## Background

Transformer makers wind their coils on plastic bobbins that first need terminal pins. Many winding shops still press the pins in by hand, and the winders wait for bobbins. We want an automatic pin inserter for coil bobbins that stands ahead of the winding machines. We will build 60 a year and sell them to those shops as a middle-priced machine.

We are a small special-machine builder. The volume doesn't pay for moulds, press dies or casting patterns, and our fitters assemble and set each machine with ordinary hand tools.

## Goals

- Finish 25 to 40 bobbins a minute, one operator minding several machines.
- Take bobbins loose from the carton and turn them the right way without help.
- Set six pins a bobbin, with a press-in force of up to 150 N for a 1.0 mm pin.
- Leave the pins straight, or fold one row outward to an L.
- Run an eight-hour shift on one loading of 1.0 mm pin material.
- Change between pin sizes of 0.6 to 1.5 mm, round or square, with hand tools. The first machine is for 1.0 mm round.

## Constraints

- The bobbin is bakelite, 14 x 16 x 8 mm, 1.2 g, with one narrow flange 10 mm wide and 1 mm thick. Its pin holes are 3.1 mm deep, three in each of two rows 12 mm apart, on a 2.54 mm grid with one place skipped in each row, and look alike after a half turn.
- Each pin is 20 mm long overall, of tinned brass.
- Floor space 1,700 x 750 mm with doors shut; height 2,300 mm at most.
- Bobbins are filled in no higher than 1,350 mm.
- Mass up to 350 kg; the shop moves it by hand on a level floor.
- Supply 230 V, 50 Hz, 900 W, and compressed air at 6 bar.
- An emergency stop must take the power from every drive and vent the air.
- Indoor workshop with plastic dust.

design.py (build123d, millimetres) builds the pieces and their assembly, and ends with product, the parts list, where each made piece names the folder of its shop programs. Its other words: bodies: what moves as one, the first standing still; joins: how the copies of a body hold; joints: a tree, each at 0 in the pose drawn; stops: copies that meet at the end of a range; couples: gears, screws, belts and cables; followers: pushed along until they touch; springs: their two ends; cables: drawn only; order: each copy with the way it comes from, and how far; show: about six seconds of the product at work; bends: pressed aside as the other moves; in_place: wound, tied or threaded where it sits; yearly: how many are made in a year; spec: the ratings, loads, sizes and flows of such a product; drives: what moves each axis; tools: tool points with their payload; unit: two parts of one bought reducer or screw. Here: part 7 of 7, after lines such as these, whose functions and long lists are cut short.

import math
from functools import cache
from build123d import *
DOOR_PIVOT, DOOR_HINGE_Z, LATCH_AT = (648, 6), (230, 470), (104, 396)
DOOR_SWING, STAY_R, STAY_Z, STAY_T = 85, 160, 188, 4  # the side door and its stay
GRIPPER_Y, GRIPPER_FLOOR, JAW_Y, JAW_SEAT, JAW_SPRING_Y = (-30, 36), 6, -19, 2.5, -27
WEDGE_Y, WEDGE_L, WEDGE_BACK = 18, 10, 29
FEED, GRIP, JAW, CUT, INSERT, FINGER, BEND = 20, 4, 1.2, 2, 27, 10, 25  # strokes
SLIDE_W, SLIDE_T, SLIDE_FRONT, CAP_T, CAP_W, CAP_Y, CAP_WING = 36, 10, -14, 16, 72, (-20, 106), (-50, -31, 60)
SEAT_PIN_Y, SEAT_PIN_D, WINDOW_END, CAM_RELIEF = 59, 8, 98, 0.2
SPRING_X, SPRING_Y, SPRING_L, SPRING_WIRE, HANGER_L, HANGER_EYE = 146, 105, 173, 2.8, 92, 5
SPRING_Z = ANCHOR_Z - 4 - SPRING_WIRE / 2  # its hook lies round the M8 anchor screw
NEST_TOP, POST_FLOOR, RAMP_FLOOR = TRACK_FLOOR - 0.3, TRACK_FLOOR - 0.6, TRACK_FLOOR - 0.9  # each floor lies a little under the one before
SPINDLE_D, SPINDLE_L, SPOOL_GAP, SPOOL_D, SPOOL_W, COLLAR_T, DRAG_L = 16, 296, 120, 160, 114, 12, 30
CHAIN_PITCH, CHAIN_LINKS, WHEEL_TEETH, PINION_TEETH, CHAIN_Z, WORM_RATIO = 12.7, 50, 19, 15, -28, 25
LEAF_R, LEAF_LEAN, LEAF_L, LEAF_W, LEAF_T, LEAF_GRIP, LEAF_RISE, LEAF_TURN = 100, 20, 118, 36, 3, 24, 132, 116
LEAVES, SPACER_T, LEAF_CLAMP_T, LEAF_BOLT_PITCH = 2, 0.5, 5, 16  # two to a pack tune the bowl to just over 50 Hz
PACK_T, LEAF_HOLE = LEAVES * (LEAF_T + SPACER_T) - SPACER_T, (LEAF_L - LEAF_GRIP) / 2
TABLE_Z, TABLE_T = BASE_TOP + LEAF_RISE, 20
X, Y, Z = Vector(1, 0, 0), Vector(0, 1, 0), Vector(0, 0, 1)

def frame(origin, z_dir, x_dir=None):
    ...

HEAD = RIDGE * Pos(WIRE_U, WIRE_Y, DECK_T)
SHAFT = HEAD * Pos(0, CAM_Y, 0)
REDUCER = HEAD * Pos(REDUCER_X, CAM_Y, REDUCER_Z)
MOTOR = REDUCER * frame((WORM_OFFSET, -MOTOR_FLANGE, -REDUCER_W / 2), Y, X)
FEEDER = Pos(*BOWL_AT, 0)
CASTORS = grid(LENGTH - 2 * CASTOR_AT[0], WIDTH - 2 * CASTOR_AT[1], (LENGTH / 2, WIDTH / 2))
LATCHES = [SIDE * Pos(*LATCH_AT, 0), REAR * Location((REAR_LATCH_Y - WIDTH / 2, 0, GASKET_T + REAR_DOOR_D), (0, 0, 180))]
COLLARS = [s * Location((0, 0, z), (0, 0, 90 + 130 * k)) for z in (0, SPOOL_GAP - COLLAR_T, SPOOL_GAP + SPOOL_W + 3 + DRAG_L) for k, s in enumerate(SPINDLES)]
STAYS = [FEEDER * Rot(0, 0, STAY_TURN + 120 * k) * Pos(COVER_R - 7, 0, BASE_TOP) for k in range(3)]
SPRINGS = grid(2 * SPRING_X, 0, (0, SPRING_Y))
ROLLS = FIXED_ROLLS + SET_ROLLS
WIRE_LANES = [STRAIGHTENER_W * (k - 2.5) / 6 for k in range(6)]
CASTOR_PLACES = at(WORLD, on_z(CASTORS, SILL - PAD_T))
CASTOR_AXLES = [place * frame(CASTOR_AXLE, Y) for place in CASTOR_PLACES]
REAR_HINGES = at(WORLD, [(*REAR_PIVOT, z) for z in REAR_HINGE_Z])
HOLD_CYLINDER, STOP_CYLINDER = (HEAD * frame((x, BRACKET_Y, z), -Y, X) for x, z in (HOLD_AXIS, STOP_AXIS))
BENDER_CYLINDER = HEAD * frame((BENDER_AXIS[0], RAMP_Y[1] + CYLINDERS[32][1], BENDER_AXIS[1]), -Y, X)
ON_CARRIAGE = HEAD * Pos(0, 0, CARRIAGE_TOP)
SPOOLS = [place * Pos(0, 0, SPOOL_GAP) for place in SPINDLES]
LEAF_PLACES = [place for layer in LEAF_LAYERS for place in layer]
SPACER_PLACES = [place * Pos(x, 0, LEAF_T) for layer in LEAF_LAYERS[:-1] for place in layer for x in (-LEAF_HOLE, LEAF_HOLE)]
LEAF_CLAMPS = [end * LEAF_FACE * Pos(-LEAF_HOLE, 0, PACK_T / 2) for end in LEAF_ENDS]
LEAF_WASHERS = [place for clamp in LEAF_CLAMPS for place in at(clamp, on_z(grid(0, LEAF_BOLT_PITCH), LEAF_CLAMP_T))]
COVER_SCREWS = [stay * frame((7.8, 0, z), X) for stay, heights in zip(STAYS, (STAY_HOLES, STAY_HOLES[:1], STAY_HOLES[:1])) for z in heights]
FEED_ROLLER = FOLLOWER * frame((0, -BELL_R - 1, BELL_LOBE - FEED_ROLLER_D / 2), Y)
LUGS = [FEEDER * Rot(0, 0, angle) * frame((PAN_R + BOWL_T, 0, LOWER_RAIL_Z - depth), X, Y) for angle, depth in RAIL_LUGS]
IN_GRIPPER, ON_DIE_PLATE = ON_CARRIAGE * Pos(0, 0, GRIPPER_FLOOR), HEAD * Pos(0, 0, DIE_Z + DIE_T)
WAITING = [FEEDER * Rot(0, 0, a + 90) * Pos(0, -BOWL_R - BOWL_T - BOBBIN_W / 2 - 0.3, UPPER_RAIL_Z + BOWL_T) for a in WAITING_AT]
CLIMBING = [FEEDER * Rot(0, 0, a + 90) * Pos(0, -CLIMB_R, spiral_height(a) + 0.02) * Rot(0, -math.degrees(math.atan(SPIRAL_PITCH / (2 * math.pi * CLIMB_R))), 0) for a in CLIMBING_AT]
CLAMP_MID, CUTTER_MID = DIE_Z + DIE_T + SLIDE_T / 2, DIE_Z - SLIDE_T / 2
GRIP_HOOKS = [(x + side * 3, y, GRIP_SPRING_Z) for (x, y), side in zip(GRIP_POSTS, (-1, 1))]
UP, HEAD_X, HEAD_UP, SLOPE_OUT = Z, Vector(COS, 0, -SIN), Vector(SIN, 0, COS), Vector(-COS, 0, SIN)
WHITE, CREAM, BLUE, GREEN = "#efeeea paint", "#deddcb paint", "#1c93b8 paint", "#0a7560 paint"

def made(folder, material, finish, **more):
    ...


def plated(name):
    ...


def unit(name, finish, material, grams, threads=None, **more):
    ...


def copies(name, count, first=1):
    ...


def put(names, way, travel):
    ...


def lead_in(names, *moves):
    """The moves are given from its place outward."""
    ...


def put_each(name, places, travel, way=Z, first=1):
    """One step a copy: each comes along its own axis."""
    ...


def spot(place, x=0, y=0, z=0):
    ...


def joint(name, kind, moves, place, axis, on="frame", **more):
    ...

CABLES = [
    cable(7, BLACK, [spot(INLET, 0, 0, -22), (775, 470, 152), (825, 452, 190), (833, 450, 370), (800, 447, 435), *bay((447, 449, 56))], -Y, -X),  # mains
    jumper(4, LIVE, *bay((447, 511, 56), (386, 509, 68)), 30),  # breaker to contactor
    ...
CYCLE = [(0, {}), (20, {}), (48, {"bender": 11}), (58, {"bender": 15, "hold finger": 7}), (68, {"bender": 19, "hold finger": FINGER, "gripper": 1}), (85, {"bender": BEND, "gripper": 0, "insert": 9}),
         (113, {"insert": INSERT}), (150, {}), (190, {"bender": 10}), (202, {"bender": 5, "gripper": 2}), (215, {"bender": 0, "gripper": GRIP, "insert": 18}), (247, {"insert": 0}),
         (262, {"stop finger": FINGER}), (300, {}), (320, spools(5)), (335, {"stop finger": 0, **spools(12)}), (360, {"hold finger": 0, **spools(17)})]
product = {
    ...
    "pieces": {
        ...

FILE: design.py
        "Lower rail": made("lower_rail", "stainless steel 304", "stainless steel"),
        "Outer rod": made("outer_rod", "stainless steel 304", "stainless steel"),
        "Inner rod": made("inner_rod", "stainless steel 304", "stainless steel"),
        "Wiper": made("wiper", "stainless steel 304", GREEN),
        "Rail lug": made("rail_lug", "stainless steel 304", "stainless steel"),
        "Rail lug screw": plated("ISO4762 M4x6"),
        "Rail gusset": made("rail_gusset", "stainless steel 304", GREEN),
        "Upper rail": made("upper_rail", "stainless steel 304", GREEN),
        "Upper rod": made("upper_rod", "stainless steel 304", "stainless steel"),
        "Bowl washer": unit("wedge-lock washer pair M12", "zinc steel", "steel", 3),
        "Bowl bolt": plated("ISO4017 M12x40"),
        "Mount screw": plated("ISO4762 M6x16"),
        "Cable tie": unit("cable tie 2.5 x 100, nylon, 80 N", "white plastic", "PA6", 0.3, flexible=True),
        "Tube branch": unit("push-in Y fitting for 5 mm tube, with a plug", "#f08a4a plastic", "POM", 5),
    },
    "bodies": {
        "frame": ["Floor-1"],
        "side door": ["Earth stud-3", "Earth lug-3", "Earth nut-3", "Side door-1", "Door stay-1", *copies("Switch stud", 2, 3), *copies("Side hinge leaf", 2),
            "Door stay screw-1", "Door stay nut-1", "Door magnet-1", *copies("Door switch nut", 2, 3), "Fan-1", "Fan rotor-1", "Fan cable clip-1", "Fan guard-1",
            *copies("Fan screw", 4), *copies("Fan nut", 4), "Side latch-1", "Side latch bracket-1", *copies("Latch screw", 2)],
        "rear door": ["Earth stud-7", "Earth lug-7", "Earth nut-7", "Rear door-1", "Rear latch-1", "Rear latch bracket-1", *copies("Latch screw", 2, 3),
            *copies("Rear hinge leaf", 2)],
        "side tongue": ["Side latch spindle-1", "Side tongue-1", "Tongue screw-1"],
        "camshaft": ["Foot bearing inner-1", "Shaft circlip-1", "Lower bearing inner-1", "Camshaft-1", "Lower sleeve-1", "Plate cam key-1", "Cutter cam-1", "Plate cam screw-1",
            "Middle sleeve-1", "Plate cam key-2", "Clamp cam-1", "Plate cam screw-2", "Long sleeve-1", "Timing flag-1", "Hub screw-1", "Upper sleeve-1", "Bell cam key-1",
            "Bell cam-1", "Bell cam screw-1", "Top bearing shim-1", "Top bearing inner-1", "Sprocket key-1", "Chain wheel-1", "Chain wheel screw-1"],
        "ram": ["Ram rod-1", "Ram stop nut-1", "Ram lock nut-1", "Ram stud-1", "Ram-1", "Nest-1", "Nest screw-1", "Bobbin-1"],
        "bender": ["Bender rod-1", "Bender-1", "Bender stud-1"],
        "stop finger": ["Stop rod-1", "Stop finger-1", "Finger screw-1"],
        "hold finger": ["Hold rod-1", "Hold finger-1", "Finger screw-2"],
        "clamp": ["Clamp slide-1", *copies("Wire jaw", 2), "Clamp roller shim-1", "Follower shim-1", "Clamp roller-1", "Follower nut-1"],
        "cutter": ["Cutter slide-1", "Blade-1", "Follower shim-2", "Follower shim-3", "Follower nut-2", "Cutter roller-1"],
        "carriage": ["Carriage-1", *copies("Carriage bush", 2), "Roller block-1", "Anvil-1", *copies("Carriage screw", 3), "Feed roller-1", "Feed roller nut-1",
            "Guide holder-1", *copies("Holder screw", 2), "Wire guide-1", *copies("Guide screw", 2), "Gripper base-1", "Gripper cap-1",
            "Stop arm-1", *copies("Stop arm screw", 2), "Stop roller-1", "Stop roller pin-1", "Stop roller screw-1",
            "Valve plate-1", *copies("Gripper mount screw", 2, 5), "Gripper valve-1", *copies("Valve screw", 2),
            *copies("Gripper screw", 4), "Gripper cylinder-1", *copies("Gripper mount screw", 4), "Post nut-1", "Fixed spring post-1", "Gripper spring-1",
            *copies("Gripper dowel", 2), "Jaw spring-1", "Post nut-3", "Short spring post-2", *copies("Anchor nut", 2), *copies("Spring anchor", 2)],
        "gripper": ["Gripper slide-1", "Gripper rod-1", "Post nut-2", "Short spring post-1"],
        "jaw": ["Gripper jaw-1", *copies("Wire jaw", 2, 3)],
        "reducer output": ["Reducer output-1", "Chain pinion-1", "Hub screw-2"],
        "rotor": ["Worm-1", "Motor rotor-1", "Motor handwheel-1"],
        "rear tongue": ["Rear latch spindle-1", "Rear tongue-1", "Tongue screw-2"],
        "bowl": ["Magnet armature-1", *copies("Upper leaf block", 3), *copies("Upper leaf clamp", 3), *copies("Feeder washer", 6, 7), *copies("Leaf bolt", 6, 7),
            "Feeder table-1", *copies("Table screw", 8), "Bowl foot-1", "Bowl skirt-1", *copies("Bowl hub", 4), "Bowl floor-1", "Bowl wall-1", "Spiral track-1",
            "Exit guide-1", "Cover plate-1", "Return guide-1", "Pan wall-1", "Pan fence-1", "Lower rail-1", "Outer rod-1", "Inner rod-1", "Upper rail-1", "Upper rod-1", "Wiper-1",
            *copies("Rail lug", 3), "Rail lug screw-1", *copies("Rail gusset", 3), *copies("Bowl washer", 4), *copies("Bowl bolt", 4), *copies("Bobbin", len(WAITING + CLIMBING), 2)],
        **{f"spool {k}": [f"Spool-{k}", f"Wire coil-{k}"] for k in range(1, len(SPOOLS) + 1)},
        **{f"castor {part} {k}": [f"Castor {part}-{k}"] for part in ("fork", "wheel") for k in range(1, len(CASTORS) + 1)},
    },
    "joins": [
        *[[copy, "Far wall-1", "press"] for copy in copies("Small clinch nut", 2)], *[[copy, "Far wall-1", "press"] for copy in copies("Wall nut", 2, 13)],
        *[[copy, "Bulkhead-1", "press"] for copy in copies("Bulkhead nut", 10)], *[[copy, "Bulkhead-1", "press"] for copy in copies("Small clinch nut", 4, 3)],
        *[[copy, "Bulkhead-1", "weld"] for copy in copies("Earth stud", 2)], *[[copy, "Front skin-1", "press"] for copy in copies("Wall nut", 4)],
        *[[copy, "Front skin-1", "press"] for copy in copies("Wall nut", 4, 5)],
        *[[copy, "Near wall-1", "press"] for copy in copies("Wall nut", 4, 9)], *[[copy, "Near wall-1", "press"] for copy in copies("Hinge nut", 6)],
        *[[copy, "Near wall-1", "weld"] for copy in copies("Switch stud", 2)], ["Floor-1", "Near wall-1", "weld"], ["Floor-1", "Far wall-1", "weld"],
        ["Bulkhead-1", "Near wall-1", "weld"], ["Bulkhead-1", "Far wall-1", "weld"], ["Front skin-1", "Near wall-1", "weld"],
        ["Front skin-1", "Far wall-1", "weld"], ["Rear skin-1", "Near wall-1", "weld"], ["Rear skin-1", "Far wall-1", "weld"],
        ["Deck frame-1", "Near wall-1", "weld"], ["Deck frame-1", "Far wall-1", "weld"], ["Floor-1", "Front skin-1", "weld"],
        ["Floor-1", "Rear skin-1", "weld"], ["Floor-1", "Bulkhead-1", "weld"], ["Deck frame-1", "Front skin-1", "weld"],
        ["Door stop-1", "Near wall-1", "weld"], *[[copy, "Floor-1", "weld"] for copy in copies("Corner pad", 4)], ["Door stay-1", "Side door-1", "weld"],
        *[[copy, "Side door-1", "weld"] for copy in copies("Switch stud", 2, 3)], ["Earth stud-3", "Side door-1", "weld"],
        *[[copy, "Near wall-1", "weld"] for copy in copies("Side hinge lug", 2)], *[[copy, "Side door-1", "weld"] for copy in copies("Side hinge leaf", 2)],
        ["Fan cable clip-1", "Side door-1", "glue"], ["Edge trim-1", "Bulkhead-1", "snap"], ["Far wall grommet-1", "Far wall-1", "snap"],
        ["Breaker-1", "DIN rail-1", "snap"], ["Contactor-1", "DIN rail-1", "snap"], ["PLC-1", "DIN rail-1", "snap"], ["Terminals-1", "DIN rail-2", "snap"],
        *[[copy, "DIN rail-1", "snap"] for copy in copies("Relay", 2)], ["Earth stud-4", "Deck-1", "weld"], ["Sensor grommet-1", "Deck-1", "snap"],
        ["Track grommet-1", "Deck-1", "snap"], ["Foot bearing outer-1", "Bearing housing-1", "press"], ["Lower bearing outer-1", "Bearing housing-1", "press"],
        ["Chute-1", "Chute stand-1", "weld"], ["Bobbin-1", "Nest-1", "rests"], ["Spring seat pin-1", "Die plate-1", "press"],
        *[[copy, "Carriage-1", "press"] for copy in copies("Carriage bush", 2)], *[[copy, "Support foot-1", "weld"] for copy in copies("Support cheek", 2)],
        *[[copy, "Support back-1", "weld"] for copy in copies("Support cheek", 2)], *[[copy, "Support cap-1", "weld"] for copy in copies("Support cheek", 2)],
        ["Support back-1", "Support foot-1", "weld"], ["Support back-1", "Support cap-1", "weld"], ["Support step-1", "Support back-1", "weld"],
        *[[copy, "Slope cover-1", "press"] for copy in copies("Control plate nut", 4)], ["Earth stud-5", "Slope cover-1", "weld"],
        ["Earth stud-6", "Control plate-1", "weld"], ["Totaliser clip-1", "Totaliser-1", "clamp"], ["Instrument clip-1", "Counter-1", "clamp"],
        ["Instrument clip-2", "Timer-1", "clamp"], ["Hole plug-1", "Narrow cover-1", "snap"], ["Door gasket-1", "Rear skin-1", "glue"],
        ["Earth stud-7", "Rear door-1", "weld"], *[[copy, "Rear door-1", "weld"] for copy in copies("Rear hinge leaf", 2)],
        *[[copy, "Slider-1", "weld"] for copy in copies("Gusset", 2)], *[[copy, "Shelf-1", "weld"] for copy in copies("Gusset", 2)],
        ["Magnet grommet-1", "Feeder base-1", "snap"], ["Bowl foot-1", "Bowl skirt-1", "weld"], *[[copy, "Bowl foot-1", "weld"] for copy in copies("Bowl hub", 4)],
        ["Bowl skirt-1", "Bowl floor-1", "weld"], ["Bowl wall-1", "Bowl floor-1", "weld"], ["Spiral track-1", "Bowl wall-1", "weld"],
        ["Exit guide-1", "Spiral track-1", "weld"], ["Return guide-1", "Bowl floor-1", "weld"], ["Pan wall-1", "Bowl floor-1", "weld"],
        ["Cover plate-1", "Bowl wall-1", "weld"], ["Pan fence-1", "Lower rail-1", "weld"],
        ["Lower rail-1", "Pan wall-1", "weld"], ["Outer rod-1", "Lower rail-1", "weld"], ["Inner rod-1", "Lower rail-1", "weld"],
        ["Upper rail-1", "Bowl wall-1", "weld"], ["Upper rod-1", "Upper rail-1", "weld"],
        *[[copy, "Bowl wall-1", "weld"] for copy in ["Wiper-1", *copies("Rail gusset", 3)]], *[[copy, "Upper rail-1", "weld"] for copy in copies("Rail gusset", 3)],
        *[[copy, "Pan wall-1", "weld"] for copy in copies("Rail lug", 3)], ["Track cover-1", "Track side plate-1", "weld"],
        *[[copy, piece, "press"] for name, count, piece in (("Deck", 4, "Deck-1"), ("Cap", 2, "Die plate-1"), ("Gripper", 2, "Carriage-1")) for copy in copies(f"{name} dowel", count)],
        *[[copy, piece, "rests"] for first, piece in ((1, "Clamp slide-1"), (3, "Gripper jaw-1")) for copy in copies("Wire jaw", 2, first)],
        ["Shaft circlip-1", "Camshaft-1", "snap"], ["Blade-1", "Cutter slide-1", "rests"],
        *[[copy, "Upper rail-1", "rests"] for copy in copies("Bobbin", len(WAITING), 2)],
        *[[copy, "Spiral track-1", "rests"] for copy in copies("Bobbin", len(CLIMBING), len(WAITING) + 2)],
        *[[f"{name} bearing inner-1", "Camshaft-1", "press"] for name in ("Foot", "Lower", "Top")],  # their seats are ground k5, a light drive fit
        ["Bolt pad-1", "Pad bolt-1", "glue"],  # bonded by its maker
        *[[f"Feeder mount-{k}", f"Mount plate-{k}", "glue"] for k in (1, 2, 3)],  # vulcanised on
    ],

    # One turn of the camshaft makes one part, 25 to 40 a minute. The PLC counts the angle from the home switch on the motor's encoder, and works
    # the air by it at any speed; it stops the motor if the nest is empty at 48, or if a cylinder's switch is late.
    #    20 to  55  the clamp's teeth bite into the wires, which stand 20 under the die; at 58 the gripper opens, and from 75 to 130 the carriage goes back up
    #    48 to  63  the hold finger pushes the queue back from the nest, and keeps it there until 338
    #    68 to 113  the ram lifts the bobbin until the wires are 2.7 deep in it, against the clamp; its stop nut sets the pins' height, the stroke screw their whole length
    #   130 to 200  the blade shears them and comes back; pins and bobbin move aside with it
    #   202 to 247  the ram drops, and the nest's lip pulls the pins out of the blade; the gripper is shut by 210, and from 215 the clamp opens
    #   250 to 335  the stop finger lets the part slide on to the bender; from 300 to 355 the bell cam feeds the next wires
    #   338 to  48  the next bobbin slides into the nest
    #    20 to 215  meanwhile the bender folds the far row of the part before outward, lets it slide into the chute, and comes back
    # Screws that turn or shake and have no lock nut or lock washer are set with threadlocker.
    "joints": [
        joint("camshaft", "hinge", "camshaft", SHAFT, -HEAD_UP),
        joint("reducer output", "hinge", "reducer output", REDUCER, -HEAD_UP),
        joint("rotor", "hinge", "rotor", MOTOR, Y),
        joint("feed", "slide", "carriage", ON_CARRIAGE, HEAD_UP, range=[0, FEED]),  # the stroke screw shortens it, and the ram's stop nut is then set higher
        joint("gripper", "slide", "gripper", IN_GRIPPER * Pos(0, WEDGE_BACK - 3, SLIDE_T / 2), HEAD_X, on="carriage", range=[0, GRIP]),
        joint("jaw", "slide", "jaw", IN_GRIPPER * Pos(0, 0, SLIDE_T / 2), -Y, on="carriage", range=[0, JAW]),
        joint("clamp", "slide", "clamp", HEAD * Pos(0, 0, CLAMP_MID), -Y, range=[0, JAW]),
        joint("cutter", "slide", "cutter", HEAD * Pos(0, 0, CUTTER_MID), -Y, range=[0, CUT]),
        joint("insert", "slide", "ram", HEAD, HEAD_UP, range=[0, INSERT]),
        joint("bender", "slide", "bender", BENDER_CYLINDER, Y, range=[0, BEND]),
        joint("stop finger", "slide", "stop finger", STOP_CYLINDER, Y, range=[0, FINGER]),
        joint("hold finger", "slide", "hold finger", HOLD_CYLINDER, -Y, range=[0, FINGER]),
        joint("bowl", "hinge", "bowl", FEEDER * Pos(0, 0, TABLE_Z), UP, range=[-0.3, 0.3]),  # it has no pivot: on its leaves it also rises 0.2 as it twists, at 50 Hz
        *[joint(f"spool {k}", "hinge", f"spool {k}", place, Y, holds_by=[f"Drag washer-{k}", f"Spool-{k}"]) for k, place in enumerate(SPOOLS, 1)],
        joint("side door", "hinge", "side door", Pos(*DOOR_PIVOT, DOOR_HINGE_Z[0]), UP, range=[0, DOOR_SWING], after={"side latch": 90}),
        joint("side latch", "hinge", "side tongue", LATCHES[0], Y, on="side door", range=[0, 90], holds_by=["Side latch spindle-1", "Side latch-1"]),
        joint("rear door", "hinge", "rear door", REAR_HINGES[0], -UP, range=[0, 190], after={"rear latch": 90}),
        joint("rear latch", "hinge", "rear tongue", LATCHES[1], X, on="rear door", range=[0, 90], holds_by=["Rear latch spindle-1", "Rear latch-1"]),
        *[joint(f"castor swivel {k}", "hinge", f"castor fork {k}", place * Pos(0, 0, -9), UP) for k, place in enumerate(CASTOR_PLACES, 1)],
        *[joint(f"castor wheel {k}", "hinge", f"castor wheel {k}", place, Y, on=f"castor fork {k}") for k, place in enumerate(CASTOR_AXLES, 1)],
    ],
    "stops": [
        {"joint": "feed", "at": FEED, "between": ["Anvil-1", "Stroke screw-1"]},
        {"joint": "cutter", "at": 0, "between": ["Cutter slide-1", "Spring seat pin-1"]},
        {"joint": "insert", "at": 0, "between": ["Nest-1", "Nest post-1"]},
        {"joint": "insert", "at": INSERT, "between": ["Ram stop nut-1", "Ram cylinder-1"]},
        {"joint": "side door", "at": 0, "between": ["Side door-1", "Door stop-1"]},
        {"joint": "side door", "at": DOOR_SWING, "between": ["Door stay screw-1", "Near wall-1"]},
        {"joint": "rear door", "at": 0, "between": ["Rear door-1", "Door gasket-1"]},
    ],
    "couples": [
        {"follows": "reducer output", "drive": "camshaft", "between": ["Chain pinion-1", "Chain wheel-1"], "belt": "Chain-1"},
        {"follows": "rotor", "drive": "reducer output", "ratio": WORM_RATIO, "between": ["Worm-1", "Reducer output-1"], "unit": True},
    ],
    "followers": [
        {"joint": "feed", "between": ["Feed roller-1", "Bell cam-1"], "toward": 1},
        {"joint": "clamp", "between": ["Clamp roller-1", "Clamp cam-1"], "toward": -1},
        {"joint": "cutter", "between": ["Cutter roller-1", "Cutter cam-1"], "toward": -1},
        {"joint": "jaw", "between": ["Gripper jaw-1", "Gripper slide-1"], "toward": -1},
    ],
    "springs": [
        *[{"copy": f"Carriage spring-{k}", "from": ["carriage", spot(HEAD, x, y, SPRING_Z)], "to": ["frame", spot(HEAD, x, y, SPRING_Z + SPRING_L)]} for k, (x, y) in enumerate(SPRINGS, 1)],
        {"copy": "Gripper spring-1", "from": ["carriage", spot(HEAD, *GRIP_HOOKS[0])], "to": ["gripper", spot(HEAD, *GRIP_HOOKS[1])]},
        {"copy": "Jaw spring-1", "from": ["carriage", spot(IN_GRIPPER, 0, JAW_SPRING_Y, SLIDE_T / 2)], "to": ["jaw", spot(IN_GRIPPER, 0, JAW_Y + JAW_SEAT, SLIDE_T / 2)]},
        *[{"copy": f"Leaf spring-{k}", "from": ["frame", spot(leaf, -LEAF_HOLE, 0, LEAF_T / 2)], "to": ["bowl", spot(leaf, LEAF_HOLE, 0, LEAF_T / 2)]}
          for k, leaf in enumerate(LEAF_PLACES, 1)],
        *[{"copy": f"{name} spring-1", "from": ["frame", spot(HEAD, 0, SEAT_PIN_Y + SEAT_PIN_D / 2, z)], "to": [name.lower(), spot(HEAD, 0, WINDOW_END, z)]} for name, z in (("Clamp", CLAMP_MID), ("Cutter", CUTTER_MID))],
    ],
    "bends": [["Bolt pad-1", "Stop roller-1"]],
    "drives": [
        {"joint": "camshaft", "by": ["Motor stator-1", "Motor rotor-1"], "rated": 88, "peak": 170, "speed": 240, "brake": True},
        {"joint": "gripper", "by": ["Gripper cylinder-1", "Gripper rod-1"], "rated": 430, "peak": 430, "speed": 50},  # 482 N at 6 bar, less its own spring and the slide's; the wedge makes 800 N of it, and holds each wire against 60 N
        {"joint": "insert", "by": ["Ram cylinder-1", "Ram rod-1"], "rated": 1057, "peak": 1057, "speed": 150},
        {"joint": "bender", "by": ["Bender cylinder-1", "Bender rod-1"], "rated": 415, "peak": 483, "speed": 100},  # it bends as it pulls
        {"joint": "stop finger", "by": ["Stop cylinder-1", "Stop rod-1"], "rated": 51, "peak": 68, "speed": 200},
        {"joint": "hold finger", "by": ["Hold cylinder-1", "Hold rod-1"], "rated": 51, "peak": 68, "speed": 200},
        {"joint": "bowl", "by": ["Magnet core-1", "Magnet armature-1"], "rated": 20, "peak": 30, "speed": 94},  # the magnet pulls straight down, and the leaning leaves make a twist of it
    ],
    "tools": [{"on": "Nest-1", "at": spot(HEAD, 0, 0, NEST_TOP), "payload_kg": 0.02}],
    "cables": CABLES,
    "order": [
        put(["Floor-1"], UP, 15),
        put(copies("Corner pad", 4), -UP, 20),
        {"group": "far wall", "steps": [
            put(["Far wall-1"], Y, 15),
            put(copies("Small clinch nut", 2), -Y, 15),
            put(copies("Wall nut", 2, 13), -Y, 15),
        ]},
        put(["@far wall"], Y, 30),
        {"group": "bulkhead", "steps": [
            put(["Bulkhead-1"], X, 15),
            put(copies("Bulkhead nut", 6), -X, 15),
            put(copies("Bulkhead nut", 4, 7), X, 15),
            put(copies("Small clinch nut", 4, 3), -X, 15),
            put(["Earth stud-1"], X, 25),
            put(["Earth stud-2"], -X, 25),
            put(["Earth lug-1"], X, 25),
            put(["Earth lug-2"], -X, 25),
            put(["Earth nut-1"], X, 25),
            put(["Earth nut-2"], -X, 25),
        ]},
        put(["@bulkhead"], UP, 520),
        {"group": "front skin", "steps": [
            put(["Front skin-1"], UP, 810),
            put(copies("Wall nut", 4), X, 15),
            put(copies("Wall nut", 4, 5), HEAD_X, 15),
        ]},
        put(["@front skin"], -X, 200),
        put(["Rear skin-1"], X, 200),
        put(["Deck frame-1"], HEAD_UP, 20),
        {"group": "near wall", "steps": [
            put(["Near wall-1"], -Y, 15),
            put(copies("Wall nut", 4, 9), Y, 15),
            put(copies("Hinge nut", 6), Y, 15),
            put(copies("Switch stud", 2), Y, 30),
        ]},
        put(["@near wall"], -Y, 40),
        lead_in(["Door stop-1"], Y * 100, X * 300, UP * 700),
        {"group": "side door", "steps": [
            put(["Side door-1"], -Y, 15),
            put(["Door stay-1"], Y, 30),
            put(copies("Switch stud", 2, 3), Y, 30),
            put(["Earth stud-3"], Y, 25),
            put(["Earth lug-3"], Y, 25),
            put(["Earth nut-3"], Y, 25),
        ]},
        put(["@side door"], -Y, 200),
        lead_in(copies("Side hinge lug", 2) + copies("Side hinge leaf", 2), Y * 100, X * -200, UP * 700),
        lead_in(["Door stay screw-1"], UP * 45, X * -200, UP * 700),
        lead_in(["Door stay nut-1"], UP * -35, X * -200, UP * 800),
        lead_in(["Door switch-1"], Y * 100, X * 300, UP * 600),
        lead_in(copies("Door switch nut", 2), Y * 100, X * 300, UP * 600),
        lead_in(["Door magnet-1"], Y * 100, X * 300, UP * 600),
        lead_in(copies("Door switch nut", 2, 3), Y * 100, X * 300, UP * 600),
        lead_in(["Fan-1", "Fan rotor-1"], Y * 80, UP * 600),
        lead_in(["Fan cable clip-1"], Y * 80, UP * 600),
        put(["Fan guard-1"], -Y, 15),
        put(copies("Fan screw", 4), -Y, 65),
        lead_in(copies("Fan nut", 4), Y * 40, UP * 600),
        put(["Side latch-1", "Side latch spindle-1"], -Y, 40),
        lead_in(["Side latch bracket-1"], Y * 200, X * -200),
        lead_in(copies("Latch screw", 2), Y * 200, X * -200),
        lead_in(["Side tongue-1"], Y * 200, X * -200),
        lead_in(["Tongue screw-1"], Y * 200, X * -200),
        put(copies("Foot lock nut", 4), -UP, 25),
        put(copies("Levelling foot", 4), -UP, 90),
        put(copies("Castor plate", 4) + copies("Castor fork", 4) + copies("Castor wheel", 4), -UP, 70),
        put(copies("Castor screw", 16), -UP, 25),
        put(["Slide base-1"], -HEAD_X, 25),
        lead_in(copies("Slot washer", 4), SLOPE_OUT * -100, Y * -100, HEAD_UP * 400),
        lead_in(copies("Slide base screw", 4), SLOPE_OUT * -100, Y * -100, HEAD_UP * 400),
        put(["Edge trim-1"], X, 200),
        put(["Power supply-1"], X, 200),
        put(copies("Bulkhead screw", 4), -X, 20),
        put(["Inverter-1"], X, 200),
        put(copies("Controller screw", 2, 3), X, 25),
        lead_in(["Valve manifold-1"], X * -120, UP * 750),
        put(copies("Manifold screw", 2), -X, 40),
        lead_in(["Dump valve-1"], X * -120, UP * 500),
        put(copies("Dump valve screw", 2), -X, 25),
        put(["Far wall grommet-1"], Y, 20),
        put(copies("DIN rail", 2), X, 200),
        put(copies("Rail screw", 4), X, 20),
        put(["Breaker-1"], X, 200),
        put(["Contactor-1"], X, 200),
        put(["PLC-1"], X, 200),
        put(["Terminals-1"], X, 200),
        put(copies("Relay", 2), X, 200),
        put(copies("Board standoff", 4), X, 30),
        put(["Valve board-1"], X, 200),
        put(copies("Bulkhead screw", 4, 5), X, 20),
        put(["Mains inlet-1"], Y, 35),
        put(copies("Inlet screw", 2), Y, 25),
        put(["Air regulator-1"], Y, 80),
        put(copies("Regulator screw", 2), Y, 25),
        {"group": "head", "steps": [
            put(["Deck-1"], HEAD_UP, 25),
            put(["Earth stud-4"], -HEAD_UP, 25),
            put(["Earth lug-4"], -HEAD_UP, 25),
            put(["Earth nut-4"], -HEAD_UP, 25),
            put(["Sensor grommet-1"], HEAD_UP, 30),
            put(["Track grommet-1"], HEAD_UP, 30),
            put(copies("Deck dowel", 4), HEAD_UP, 35),
            put(copies("Drive post", 4), -HEAD_UP, 65),
            put(copies("Drive post screw", 4), HEAD_UP, 40),
            put(["Sensor box-1"], -HEAD_UP, 30),
            put(copies("Sensor screw", 2), -HEAD_UP, 35),
            put(["Nest post-1"], HEAD_UP, 130),
            put(copies("Nest post screw", 2), -HEAD_UP, 35),
            {"group": "ram", "steps": [
                put(["Ram cylinder-1", "Ram rod-1", *copies("Ram switch", 2)], -HEAD_UP, 80),
                put(["Ram stop nut-1"], -HEAD_UP, 50),
                put(["Ram lock nut-1"], -HEAD_UP, 30),
                put(["Ram stud-1"], HEAD_UP, 40),
                put(["Ram-1"], HEAD_UP, 40),
            ]},
            put(["@ram"], -HEAD_UP, 110),
            put(copies("Ram cylinder screw", 4), -HEAD_UP, 100),  # the ram in its bore centres the cylinder before they are tightened
            put(["Nest-1"], HEAD_UP, 60),
            put(["Nest screw-1"], HEAD_UP, 60),
            put(["Bobbin-1"], HEAD_X, 50),
            put(["Part sensor-1"], Y, 30),
            {"group": "escapement", "steps": [
                put(["Cylinder bracket-1"], -Y, 20),
                put(["Stop cylinder-1", "Stop rod-1", "Finger switch-1"], -Y, 55),
                put(["Hold cylinder-1", "Hold rod-1", "Finger switch-2"], -Y, 55),
                put(copies("Finger cylinder screw", 4), Y, 30),
                put(["Stop finger-1"], -Y, 60),
                put(["Hold finger-1"], -Y, 60),
                put(["Finger screw-1"], -Y, 30),
                put(["Finger screw-2"], -Y, 30),
            ]},
            lead_in(["@escapement"], Y * 40, HEAD_UP * 140),
            put(copies("Bracket screw", 2), -HEAD_UP, 45),
            {"group": "bender", "steps": [
                put(["Exit ramp-1"], HEAD_UP, 70),
                put(["Bender-1"], HEAD_UP, 50),
                put(["Bender stud-1"], Y, 55),
                put(["Bender cylinder-1", "Bender rod-1", "Bender switch-1"], Y, 50),
                put(copies("Bender cylinder screw", 4), Y, 90),
            ]},
            put(["@bender"], HEAD_X, 60),
            put(copies("Ramp screw", 2), HEAD_X, 65),
            {"group": "housing", "steps": [
                put(["Bearing housing-1"], HEAD_UP, 120),
                {"group": "camshaft", "steps": [
                    put(["Camshaft-1"], HEAD_UP, 20),
                    put(["Foot bearing outer-1", "Foot bearing inner-1"], -HEAD_UP, 80),
                    put(["Shaft circlip-1"], -HEAD_UP, 60),
                ]},
                put(["@camshaft"], -HEAD_UP, 450),
                put(["Lower bearing outer-1", "Lower bearing inner-1"], HEAD_UP, 355),  # a sleeve presses both rings at once
            ]},
            put(["@housing"], HEAD_UP, 190),
            put(copies("Housing screw", 4), HEAD_UP, 45),
            put(["Track foot-1"], HEAD_UP, 45),
            put(copies("Track foot screw", 2), -HEAD_UP, 45),
            put(["Track riser-1"], -Y, 20),
            put(["Track saddle-1"], HEAD_UP, 30),
            put(copies("Riser washer", 4), -Y, 15),
            put(copies("Riser screw", 4), -Y, 35),
            put(["Entry block-1"], HEAD_UP, 50),
            put(["Track bed-1"], HEAD_UP, 45),
            put(copies("Track screw", 4), HEAD_UP, 60),
            put(["Track rail-1"], -Y, 20),
            put(["Track rail-2"], Y, 20),
            put(copies("Track rail screw", 2), -Y, 35),
            put(copies("Track rail screw", 2, 3), Y, 35),
            {"group": "track cover", "steps": [
                put(["Track side plate-1"], -Y, 15),
                put(["Track cover-1"], Y, 15),
            ]},
            put(["@track cover"], HEAD_UP, 60),
            put(copies("Riser washer", 2, 5), -Y, 15),
            put(copies("Side plate screw", 2), -Y, 30),
            put(["Jet stem-1", "Jet nozzle-1"], Y, 20),
            put(["Jet screw-1"], Y, 30),
            put(copies("Track jet", 2), HEAD_UP, 20),
            put(copies("Track jet screw", 2), HEAD_UP, 30),
            put(["Track sensor-1"], -HEAD_X, 25),
            put(copies("Sensor screw", 2, 3), -HEAD_X, 35),
            {"group": "chute", "steps": [
                put(["Chute stand-1"], HEAD_UP, 75),
                put(["Chute-1"], HEAD_UP, 170),
            ]},
            put(["@chute"], HEAD_X, 200),
            put(copies("Chute screw", 2), HEAD_UP, 25),
            put(["Lower sleeve-1"], HEAD_UP, 340),
            put(["Plate cam key-1"], Y, 12),
            put(["Cutter cam-1"], HEAD_UP, 340),
            put(["Plate cam screw-1"], -Y, 20),
            put(copies("Pillar foot", 2), HEAD_UP, 150),
            {"group": "tooling", "steps": [
                put(["Die plate-1"], HEAD_UP, 25),
                put(["Die-1"], HEAD_UP, 25),
                put(copies("Cap dowel", 2), HEAD_UP, 50),
                put(["Spring seat pin-1"], HEAD_UP, 55),
                {"group": "clamp slide", "steps": [
                    put(["Clamp slide-1"], HEAD_UP, 20),
                    put(copies("Wire jaw", 2), HEAD_UP, 20),
                ]},
                put(["@clamp slide"], HEAD_UP, 30),
                put(["Clamp roller shim-1"], HEAD_UP, 15),
                put(["Clamp roller-1"], HEAD_UP, 50),
                put(["Follower shim-1"], -HEAD_UP, 30),
                put(["Follower nut-1"], -HEAD_UP, 30),
                {"group": "cutter slide", "steps": [
                    put(["Cutter slide-1"], HEAD_UP, 20),
                    put(["Blade-1"], HEAD_UP, 10),
                ]},
                put(["@cutter slide"], -HEAD_UP, 20),
                put(["Clamp spring-1"], HEAD_UP, 20),
                put(["Cutter spring-1"], -HEAD_UP, 20),
                put(["Clamp cap-1"], HEAD_UP, 30),
                put(["Cutter cap-1"], -HEAD_UP, 30),
                put(copies("Slide cap screw", 6), HEAD_UP, 40),
                put(copies("Slide cap screw", 6, 7), -HEAD_UP, 40),
                put(["Follower shim-2"], -HEAD_UP, 15),
                put(["Follower shim-3"], HEAD_X, 60),
                put(["Follower nut-2"], HEAD_X, 60),
                put(["Cutter roller-1"], -HEAD_UP, 50),
                put(["Blow throttle-1"], HEAD_UP, 25),
                put(["Throttle screw-1"], HEAD_UP, 35),
                put(copies("Pillar", 2), HEAD_UP, 30),
            ]},
            put(["@tooling"], HEAD_UP, 330),
            put(copies("Pillar washer", 2), -HEAD_UP, 15),
            put(copies("Pillar screw", 2), -HEAD_UP, 215),
            put(["Middle sleeve-1"], HEAD_UP, 330),
            put(["Plate cam key-2"], Y, 12),
            put(["Clamp cam-1"], HEAD_UP, 290),
            put(["Plate cam screw-2"], -Y, 20),
            put(["Long sleeve-1"], HEAD_UP, 280),
            put(["Timing flag-1"], HEAD_UP, 190),
            put(["Hub screw-1"], -Y, 20),
            put(["Upper sleeve-1"], HEAD_UP, 180),
            {"group": "carriage", "steps": [
                put(["Carriage-1"], HEAD_UP, 30),
                put(copies("Carriage bush", 2), HEAD_UP, 70),
                put(["Roller block-1"], HEAD_UP, 125),
                put(["Anvil-1"], HEAD_UP, 105),
                put(copies("Carriage screw", 3), -HEAD_UP, 55),
                *put_each("Feed roller", [FEED_ROLLER], 50),
                *put_each("Feed roller nut", [FEED_ROLLER], 30, -Z),
                {"group": "stop arm", "steps": [
                    put(["Stop arm-1"], HEAD_UP, 20),
                    put(["Stop roller-1"], -Y, 30),
                    put(["Stop roller pin-1"], -Y, 35),
                    put(["Stop roller screw-1"], Y, 35),
                ]},
                put(["@stop arm"], HEAD_UP, 140),
                put(copies("Stop arm screw", 2), -HEAD_UP, 50),
                put(["Guide holder-1"], -HEAD_UP, 30),
                put(copies("Holder screw", 2), -HEAD_UP, 45),
                put(["Wire guide-1"], -HEAD_UP, 35),
                put(copies("Guide screw", 2), -HEAD_UP, 30),
                put(copies("Gripper dowel", 2), HEAD_UP, 40),
                put(["Gripper base-1"], HEAD_UP, 30),
                {"group": "jaw", "steps": [
                    put(["Gripper jaw-1"], HEAD_UP, 20),
                    put(copies("Wire jaw", 2, 3), HEAD_UP, 20),
                    put(["Jaw spring-1"], -Y, 20),
                ]},
                put(["@jaw"], HEAD_UP, 25),
                put(["Gripper slide-1"], HEAD_UP, 20),
                put(["Gripper cap-1"], HEAD_UP, 15),
                put(copies("Gripper screw", 4), HEAD_UP, 50),
                put(["Gripper cylinder-1", "Gripper rod-1"], -HEAD_X, 50),
                put(copies("Gripper mount screw", 4), HEAD_UP, 40),
                {"group": "gripper valve", "steps": [
                    put(["Valve plate-1"], HEAD_UP, 20),
                    put(["Gripper valve-1"], HEAD_X, 20),
                    put(copies("Valve screw", 2), -HEAD_X, 25),
                ]},
                put(["@gripper valve"], HEAD_UP, 55),
                put(copies("Gripper mount screw", 2, 5), -HEAD_UP, 35),
                put(["Post nut-1"], HEAD_UP, 15),
                put(["Post nut-2"], HEAD_UP, 15),
                put(["Fixed spring post-1"], HEAD_UP, 65),
                put(["Short spring post-1"], HEAD_UP, 45),
                put(["Post nut-3"], HEAD_UP, 15),
                put(["Short spring post-2"], HEAD_UP, 45),
                put(["Gripper spring-1"], -Y, 20),  # it is stretched and hooked over its posts
                put(["Anchor nut-1"], -HEAD_X, 20),
                put(["Anchor nut-2"], HEAD_X, 20),
                put(["Spring anchor-1"], -HEAD_X, 65),
                put(["Spring anchor-2"], HEAD_X, 65),
            ]},
            put(["@carriage"], HEAD_UP, 260),
            put(["Bell cam key-1"], Y, 12),
            put(["Bell cam-1"], HEAD_UP, 110),
            put(["Bell cam screw-1"], -Y, 40),
            put(["Top bearing shim-1"], HEAD_UP, 30),
            put(["Top bearing outer-1", "Top bearing inner-1"], HEAD_UP, 30),
            {"group": "support", "steps": [
                put(["Support foot-1"], HEAD_UP, 25),
                put(copies("Support cheek", 2), HEAD_UP, 20),
                put(["Support back-1"], Y, 15),
                put(["Support step-1"], -Y, 90),
                put(["Support cap-1"], HEAD_UP, 25),
                put(["Setting block-1"], -Y, 80),
                put(["Setting block screw-1"], -Y, 80),
                put(["Home switch-1"], Y, 95),
                put(["Home switch nut-1"], Y, 75),
                put(["Home switch nut-2"], -Y, 75),
            ]},
            put(["@support"], Y, 130),
            put(copies("Support screw", 2), -HEAD_UP, 45),
            put(["Support shim-1"], HEAD_UP, 15),
            {"group": "top", "steps": [
                put(["Top plate-1"], HEAD_UP, 30),
                put(["Pad bolt-1", "Bolt pad-1"], -HEAD_UP, 40),
                put(["Pad lock nut-1"], HEAD_UP, 40),
                put(copies("Straightener post", 2), HEAD_UP, 110),
                put(copies("Straightener post screw", 2), -HEAD_UP, 55),
                put(["Mast-1"], HEAD_UP, 30),
                put(["Mast washer-1"], -HEAD_UP, 15),
                put(["Mast screw-1"], -HEAD_UP, 80),
                put(["Mast socket-1"], HEAD_UP, 820),
                put(["Mast socket screw-1"], Y, 20),
            ]},
            put(["@top"], HEAD_UP, 60),
            put(copies("Top plate screw", 4), HEAD_UP, 45),
            put(copies("Pillar stud", 2), HEAD_UP, 80),
            put(copies("Pillar nut", 2), HEAD_UP, 40),
            put(["Stroke lock nut-1"], HEAD_UP, 20),
            put(["Stroke screw-1"], HEAD_UP, 175),
            put(copies("Anchor nut", 2, 3), -HEAD_UP, 20),
            put(copies("Spring hanger", 2), HEAD_UP, 105),
            put(copies("Anchor nut", 2, 5), HEAD_UP, 20),
            put(copies("Carriage spring", 2), -Y, 30),  # they are stretched and hooked in
            put(["Jet valve-1"], -HEAD_X, 70),
            put(copies("Valve screw", 2, 3), -HEAD_X, 30),
            put(["Blow gun-1", "Gun nozzle-1"], Y, 30),
            put(["Gun screw-1"], Y, 40),
            put(["Tower base-1", "Green lens-1", "Red lens-1", "Tower cap-1"], HEAD_UP, 30),
            put(["Work lamp-1"], HEAD_UP, 30),
            put(copies("Lamp screw", 2), -HEAD_UP, 40),
            put(["Sprocket key-1"], Y, 12),
            put(["Chain wheel-1"], -HEAD_UP, 40),
            put(["Chain wheel screw-1"], -Y, 25),
            {"group": "drive", "steps": [
                put(["Reducer case-1", "Reducer output-1", "Worm-1", "Motor stator-1", "Motor rotor-1", "Motor brake-1", "Motor encoder-1", "Motor cowl-1", "Motor handwheel-1"], HEAD_UP, 130),
                put(["Drive plate-1"], HEAD_UP, 70),
                put(copies("Reducer screw", 4), HEAD_UP, 40),
                put(["Chain pinion-1"], HEAD_UP, 40),
                put(["Hub screw-2"], -Y, 20),
            ]},
            put(["@drive"], -HEAD_UP, 80),
            put(copies("Slot washer", 4, 9), -HEAD_UP, 15),
            put(copies("Drive plate screw", 4), -HEAD_UP, 45),
            {"put": ["Chain-1"], "in_place": "threaded"},
        ]},
        put(["@head"], HEAD_UP, 280),
        put(copies("Deck screw", 7), HEAD_UP, 35),
        {"group": "straightener", "steps": [
            put(["Straightener base-1"], HEAD_UP, 20),
            put(["Far cheek-1"], HEAD_UP, 20),
            put(copies("Roller axle", len(ROLLS)), -Y, 20),
            put(copies("Straightener screw", len(ROLLS), 9), Y, 30),
            *[put(copies("Guide roller", len(ROLLS), 1 + k * len(ROLLS)), -Y, 100) for k in range(len(WIRE_LANES))],
            put(["Near cheek-1"], -Y, 20),
            put(copies("Straightener screw", len(ROLLS), len(ROLLS) + 9), -Y, 30),
            put(["Straightener top-1"], HEAD_UP, 20),
            put(copies("Straightener screw", 4), HEAD_UP, 30),
            put(copies("Straightener screw", 4, 5), -HEAD_UP, 30),
            put(["Wire contact-1"], -HEAD_UP, 20),
            put(["Wire contact screw-1"], -HEAD_UP, 30),
            put(copies("Roller jack screw", 4), HEAD_X, 40),
            put(copies("Uphill jack screw", 4), -HEAD_X, 50),
        ]},
        put(["@straightener"], HEAD_UP, 30),
        put(copies("Straightener base screw", 2), HEAD_UP, 40),
        put(copies("Mast saddle", 2), HEAD_UP, 330),
        put(copies("Saddle lock screw", 2), Y, 45),
        put(["Spool plate-1"], -Y, 20),
        put(copies("Saddle screw", 4), -Y, 45),
        put(copies("Spindle", 6), -Y, 20),
        put(copies("Spindle screw", 6), Y, 45),
        put(copies("Root collar", 6), -Y, 320),
        put(copies("Inner collar", 6), -Y, 220),
        put(copies("Spool", 6) + copies("Wire coil", 6), -Y, 220),
        put(copies("Drag washer", 6), -Y, 100),
        put(copies("Drag spring", 6), -Y, 100),
        put(copies("Outer collar", 6), -Y, 60),
        *put_each("Collar screw", [place * frame((16, 0, COLLAR_T / 2), X) for place in COLLARS], 20),
        {"group": "panel", "steps": [
            put(["Slope cover-1"], -HEAD_X, 15),
            put(copies("Control plate nut", 4), HEAD_X, 15),
            put(["Earth stud-5"], HEAD_X, 25),
            put(["Earth lug-5"], HEAD_X, 25),
            put(["Earth nut-5"], HEAD_X, 25),
            {"group": "control plate", "steps": [
                put(["Control plate-1"], -HEAD_X, 15),
                put(["Earth stud-6"], HEAD_X, 25),
                put(["Earth lug-6"], HEAD_X, 25),
                put(["Earth nut-6"], HEAD_X, 25),
            ]},
            put(["@control plate"], SLOPE_OUT, 40),
            put(copies("Control plate screw", 4), -HEAD_X, 20),
            put(copies("Toggle switch", 4), HEAD_X, 65),
            put(copies("Toggle nut", 4), -HEAD_X, 35),
            put(copies("Lit button", 2) + copies("Lit button cap", 2), -HEAD_X, 55),
            put(["Pilot lamp-1", "Pilot lamp cap-1"], -HEAD_X, 55),
            put(["Start button-1", "Start button cap-1"], -HEAD_X, 70),
            put(["Stop button-1", "Stop button head-1"], -HEAD_X, 70),
            put(["Fuse holder-1"], -HEAD_X, 60),
            put(["Fuse holder nut-1"], HEAD_X, 45),
            put(copies("Small button nut", 3), HEAD_X, 45),
            put(copies("Large button nut", 2), HEAD_X, 55),
            put(["Totaliser-1", "Totaliser display-1"], -HEAD_X, 65),
            put(["Totaliser clip-1"], HEAD_X, 53),
            put(["Counter-1", "Counter display-1"], -HEAD_X, 90),
            put(["Instrument clip-1"], HEAD_X, 75),
            put(["Timer-1", "Timer dial-1"], -HEAD_X, 85),
            put(["Instrument clip-2"], HEAD_X, 69),
            put(["Bowl controller-1"] + copies("Controller knob", 2) + ["Controller switch-1", "Controller plug-1"], -HEAD_X, 75),
            put(copies("Controller screw", 2), HEAD_X, 25),
        ]},
        put(["@panel"], SLOPE_OUT, 90),
        put(copies("Cover screw", 4), -HEAD_X, 25),
        put(["Front cover-1"], -X, 15),
        put(copies("Cover screw", 4, 5), -X, 25),
        put(["Narrow cover-1"], -Y, 15),
        put(copies("Cover screw", 4, 9), -Y, 25),
        put(["Hole plug-1"], -Y, 15),
        put(["Door gasket-1"], X, 25),
        {"group": "rear door", "steps": [
            put(["Rear door-1"], X, 30),
            put(["Earth stud-7"], -X, 25),
            put(["Earth lug-7"], -X, 25),
            put(["Earth nut-7"], -X, 25),
            put(["Rear latch-1", "Rear latch spindle-1"], X, 40),
            put(["Rear latch bracket-1"], -X, 40),
            put(copies("Latch screw", 2, 3), -X, 40),
            put(["Rear tongue-1"], -X, 40),
            put(["Tongue screw-2"], -X, 40),
            put(copies("Rear hinge", 2) + copies("Rear hinge leaf", 2), -Y, 20),
        ]},
        lead_in(["@rear door"], Y * -14, X * 60),
        put(copies("Hinge screw", 6), -Y, 20),
        put(["Jack block-1"], -HEAD_X, 35),
        put(copies("Jack block screw", 2), -HEAD_X, 50),
        put(["Jack lock nut-1"], -HEAD_UP, 20),
        put(["Jack bolt-1"], -HEAD_UP, 100),
        {"group": "shelf", "steps": [
            put(["Slider-1"], -HEAD_X, 25),
            put(copies("Gusset", 2), -HEAD_X, 30),
            put(["Shelf-1"], UP, 25),
        ]},
        put(["@shelf"], SLOPE_OUT, 100),
        put(copies("Slot washer", 4, 5), -HEAD_X, 15),
        put(copies("Slider screw", 4), -HEAD_X, 40),
        {"group": "feeder", "steps": [
            put(["Feeder base-1"], UP, 50),
            put(copies("Feeder mount", 3) + copies("Mount plate", 3), -UP, 75),
            put(["Magnet grommet-1"], -UP, 55),
            put(["Earth lug-8"], UP, 25),
            put(["Feeder earth screw-1"], UP, 25),
            put(copies("Lower leaf block", 3), UP, 65),
            put(["Magnet core-1", "Magnet coil-1", "Magnet armature-1"], UP, 120),
            put(copies("Feeder washer", 8, 13), -UP, 15),
            put(copies("Feeder base screw", 8), -UP, 70),
            *[step for k in range(LEAVES) for step in put_each("Leaf spring", LEAF_PLACES, 15)[3 * k:3 * k + 3] + put_each("Leaf spacer", SPACER_PLACES, 15)[6 * k:6 * k + 6]],
            *put_each("Lower leaf clamp", LEAF_CLAMPS[:3], 20),
            *put_each("Feeder washer", LEAF_WASHERS[:6], 15),
            *put_each("Leaf bolt", LEAF_WASHERS[:6], 45),
            put(copies("Upper leaf block", 3), UP, 65),
            *put_each("Upper leaf clamp", LEAF_CLAMPS[3:], 20),
            *put_each("Feeder washer", LEAF_WASHERS[6:], 15, first=7),
            *put_each("Leaf bolt", LEAF_WASHERS[6:], 45, first=7),
            put(["Feeder table-1"], UP, 30),
            put(copies("Table screw", 8), UP, 45),
            *put_each("Cover stay", STAYS, 40, X),
            put(copies("Stay screw", 3), -UP, 65),
            put(["Feeder cover-1"], UP, 170),
            *put_each("Cover washer", COVER_SCREWS, 15),
            *put_each("Feeder cover screw", [place * Pos(0, 0, 1.2) for place in COVER_SCREWS], 25),
            {"group": "bowl", "steps": [
                put(["Bowl foot-1"], UP, 15),
                put(["Bowl skirt-1"], UP, 35),
                put(copies("Bowl hub", 4), UP, 30),
                put(["Bowl floor-1"], UP, 15),
                put(["Bowl wall-1"], UP, 115),
                put(["Spiral track-1"], UP, 120),
                put(["Exit guide-1"], UP, 40),
                put(["Cover plate-1"], UP, 30),
                put(["Return guide-1"], UP, 120),
                put(["Pan wall-1"], UP, 90),
                *put_each("Rail lug", LUGS, 20),
                *put_each("Rail lug screw", LUGS[1:2], 20),
                put(["Lower rail-1"], UP, 100),
                put(["Outer rod-1"], UP, 100),
                put(["Inner rod-1"], UP, 100),
                put(["Pan fence-1"], UP, 100),
                put(["Wiper-1"], UP, 60),
                put(copies("Rail gusset", 3), UP, 60),
                put(["Upper rail-1"], UP, 50),
                put(["Upper rod-1"], UP, 50),
            ]},
            put(["@bowl"], UP, 60),
            put(copies("Bowl washer", 4), UP, 15),
            put(copies("Bowl bolt", 4), UP, 60),
        ]},
        put(["@feeder"], SLOPE_OUT, 200),
        put(copies("Mount screw", 3), UP, 35),
        put(copies("Bobbin", len(WAITING + CLIMBING), 2), UP, 70),
        {"put": copies("Cable tie", 3), "in_place": "tied"},
        put(["Tube branch-1"], -X, 30),
    ],
    "show": [
        {"move": {"gripper": GRIP}, "seconds": 0.3},
        *[{"move": {"camshaft": angle, **moves, "bowl": 0.3 * (-1) ** k}, "seconds": (angle - before) / 60, "steady": True}
          for k, ((before, _), (angle, moves)) in enumerate(zip(CYCLE, CYCLE[1:]))],
        {"move": {"gripper": 0, "bowl": 0}, "seconds": 0.3},
    ],
    "spec": {
        "grams": 262000,
        "volts": 230,
        "watts": 900,
        "work": [{"drive": "camshaft", "by": "motor", "out": "cutter", "travel": CUT, "newtons": 4700, "rated": 88000},  # six square wires of 1.5 are sheared at once
                 {"drive": "camshaft", "by": "motor", "out": "clamp", "travel": JAW, "newtons": 2600, "rated": 88000}],  # the teeth are driven into six wires
    },
}
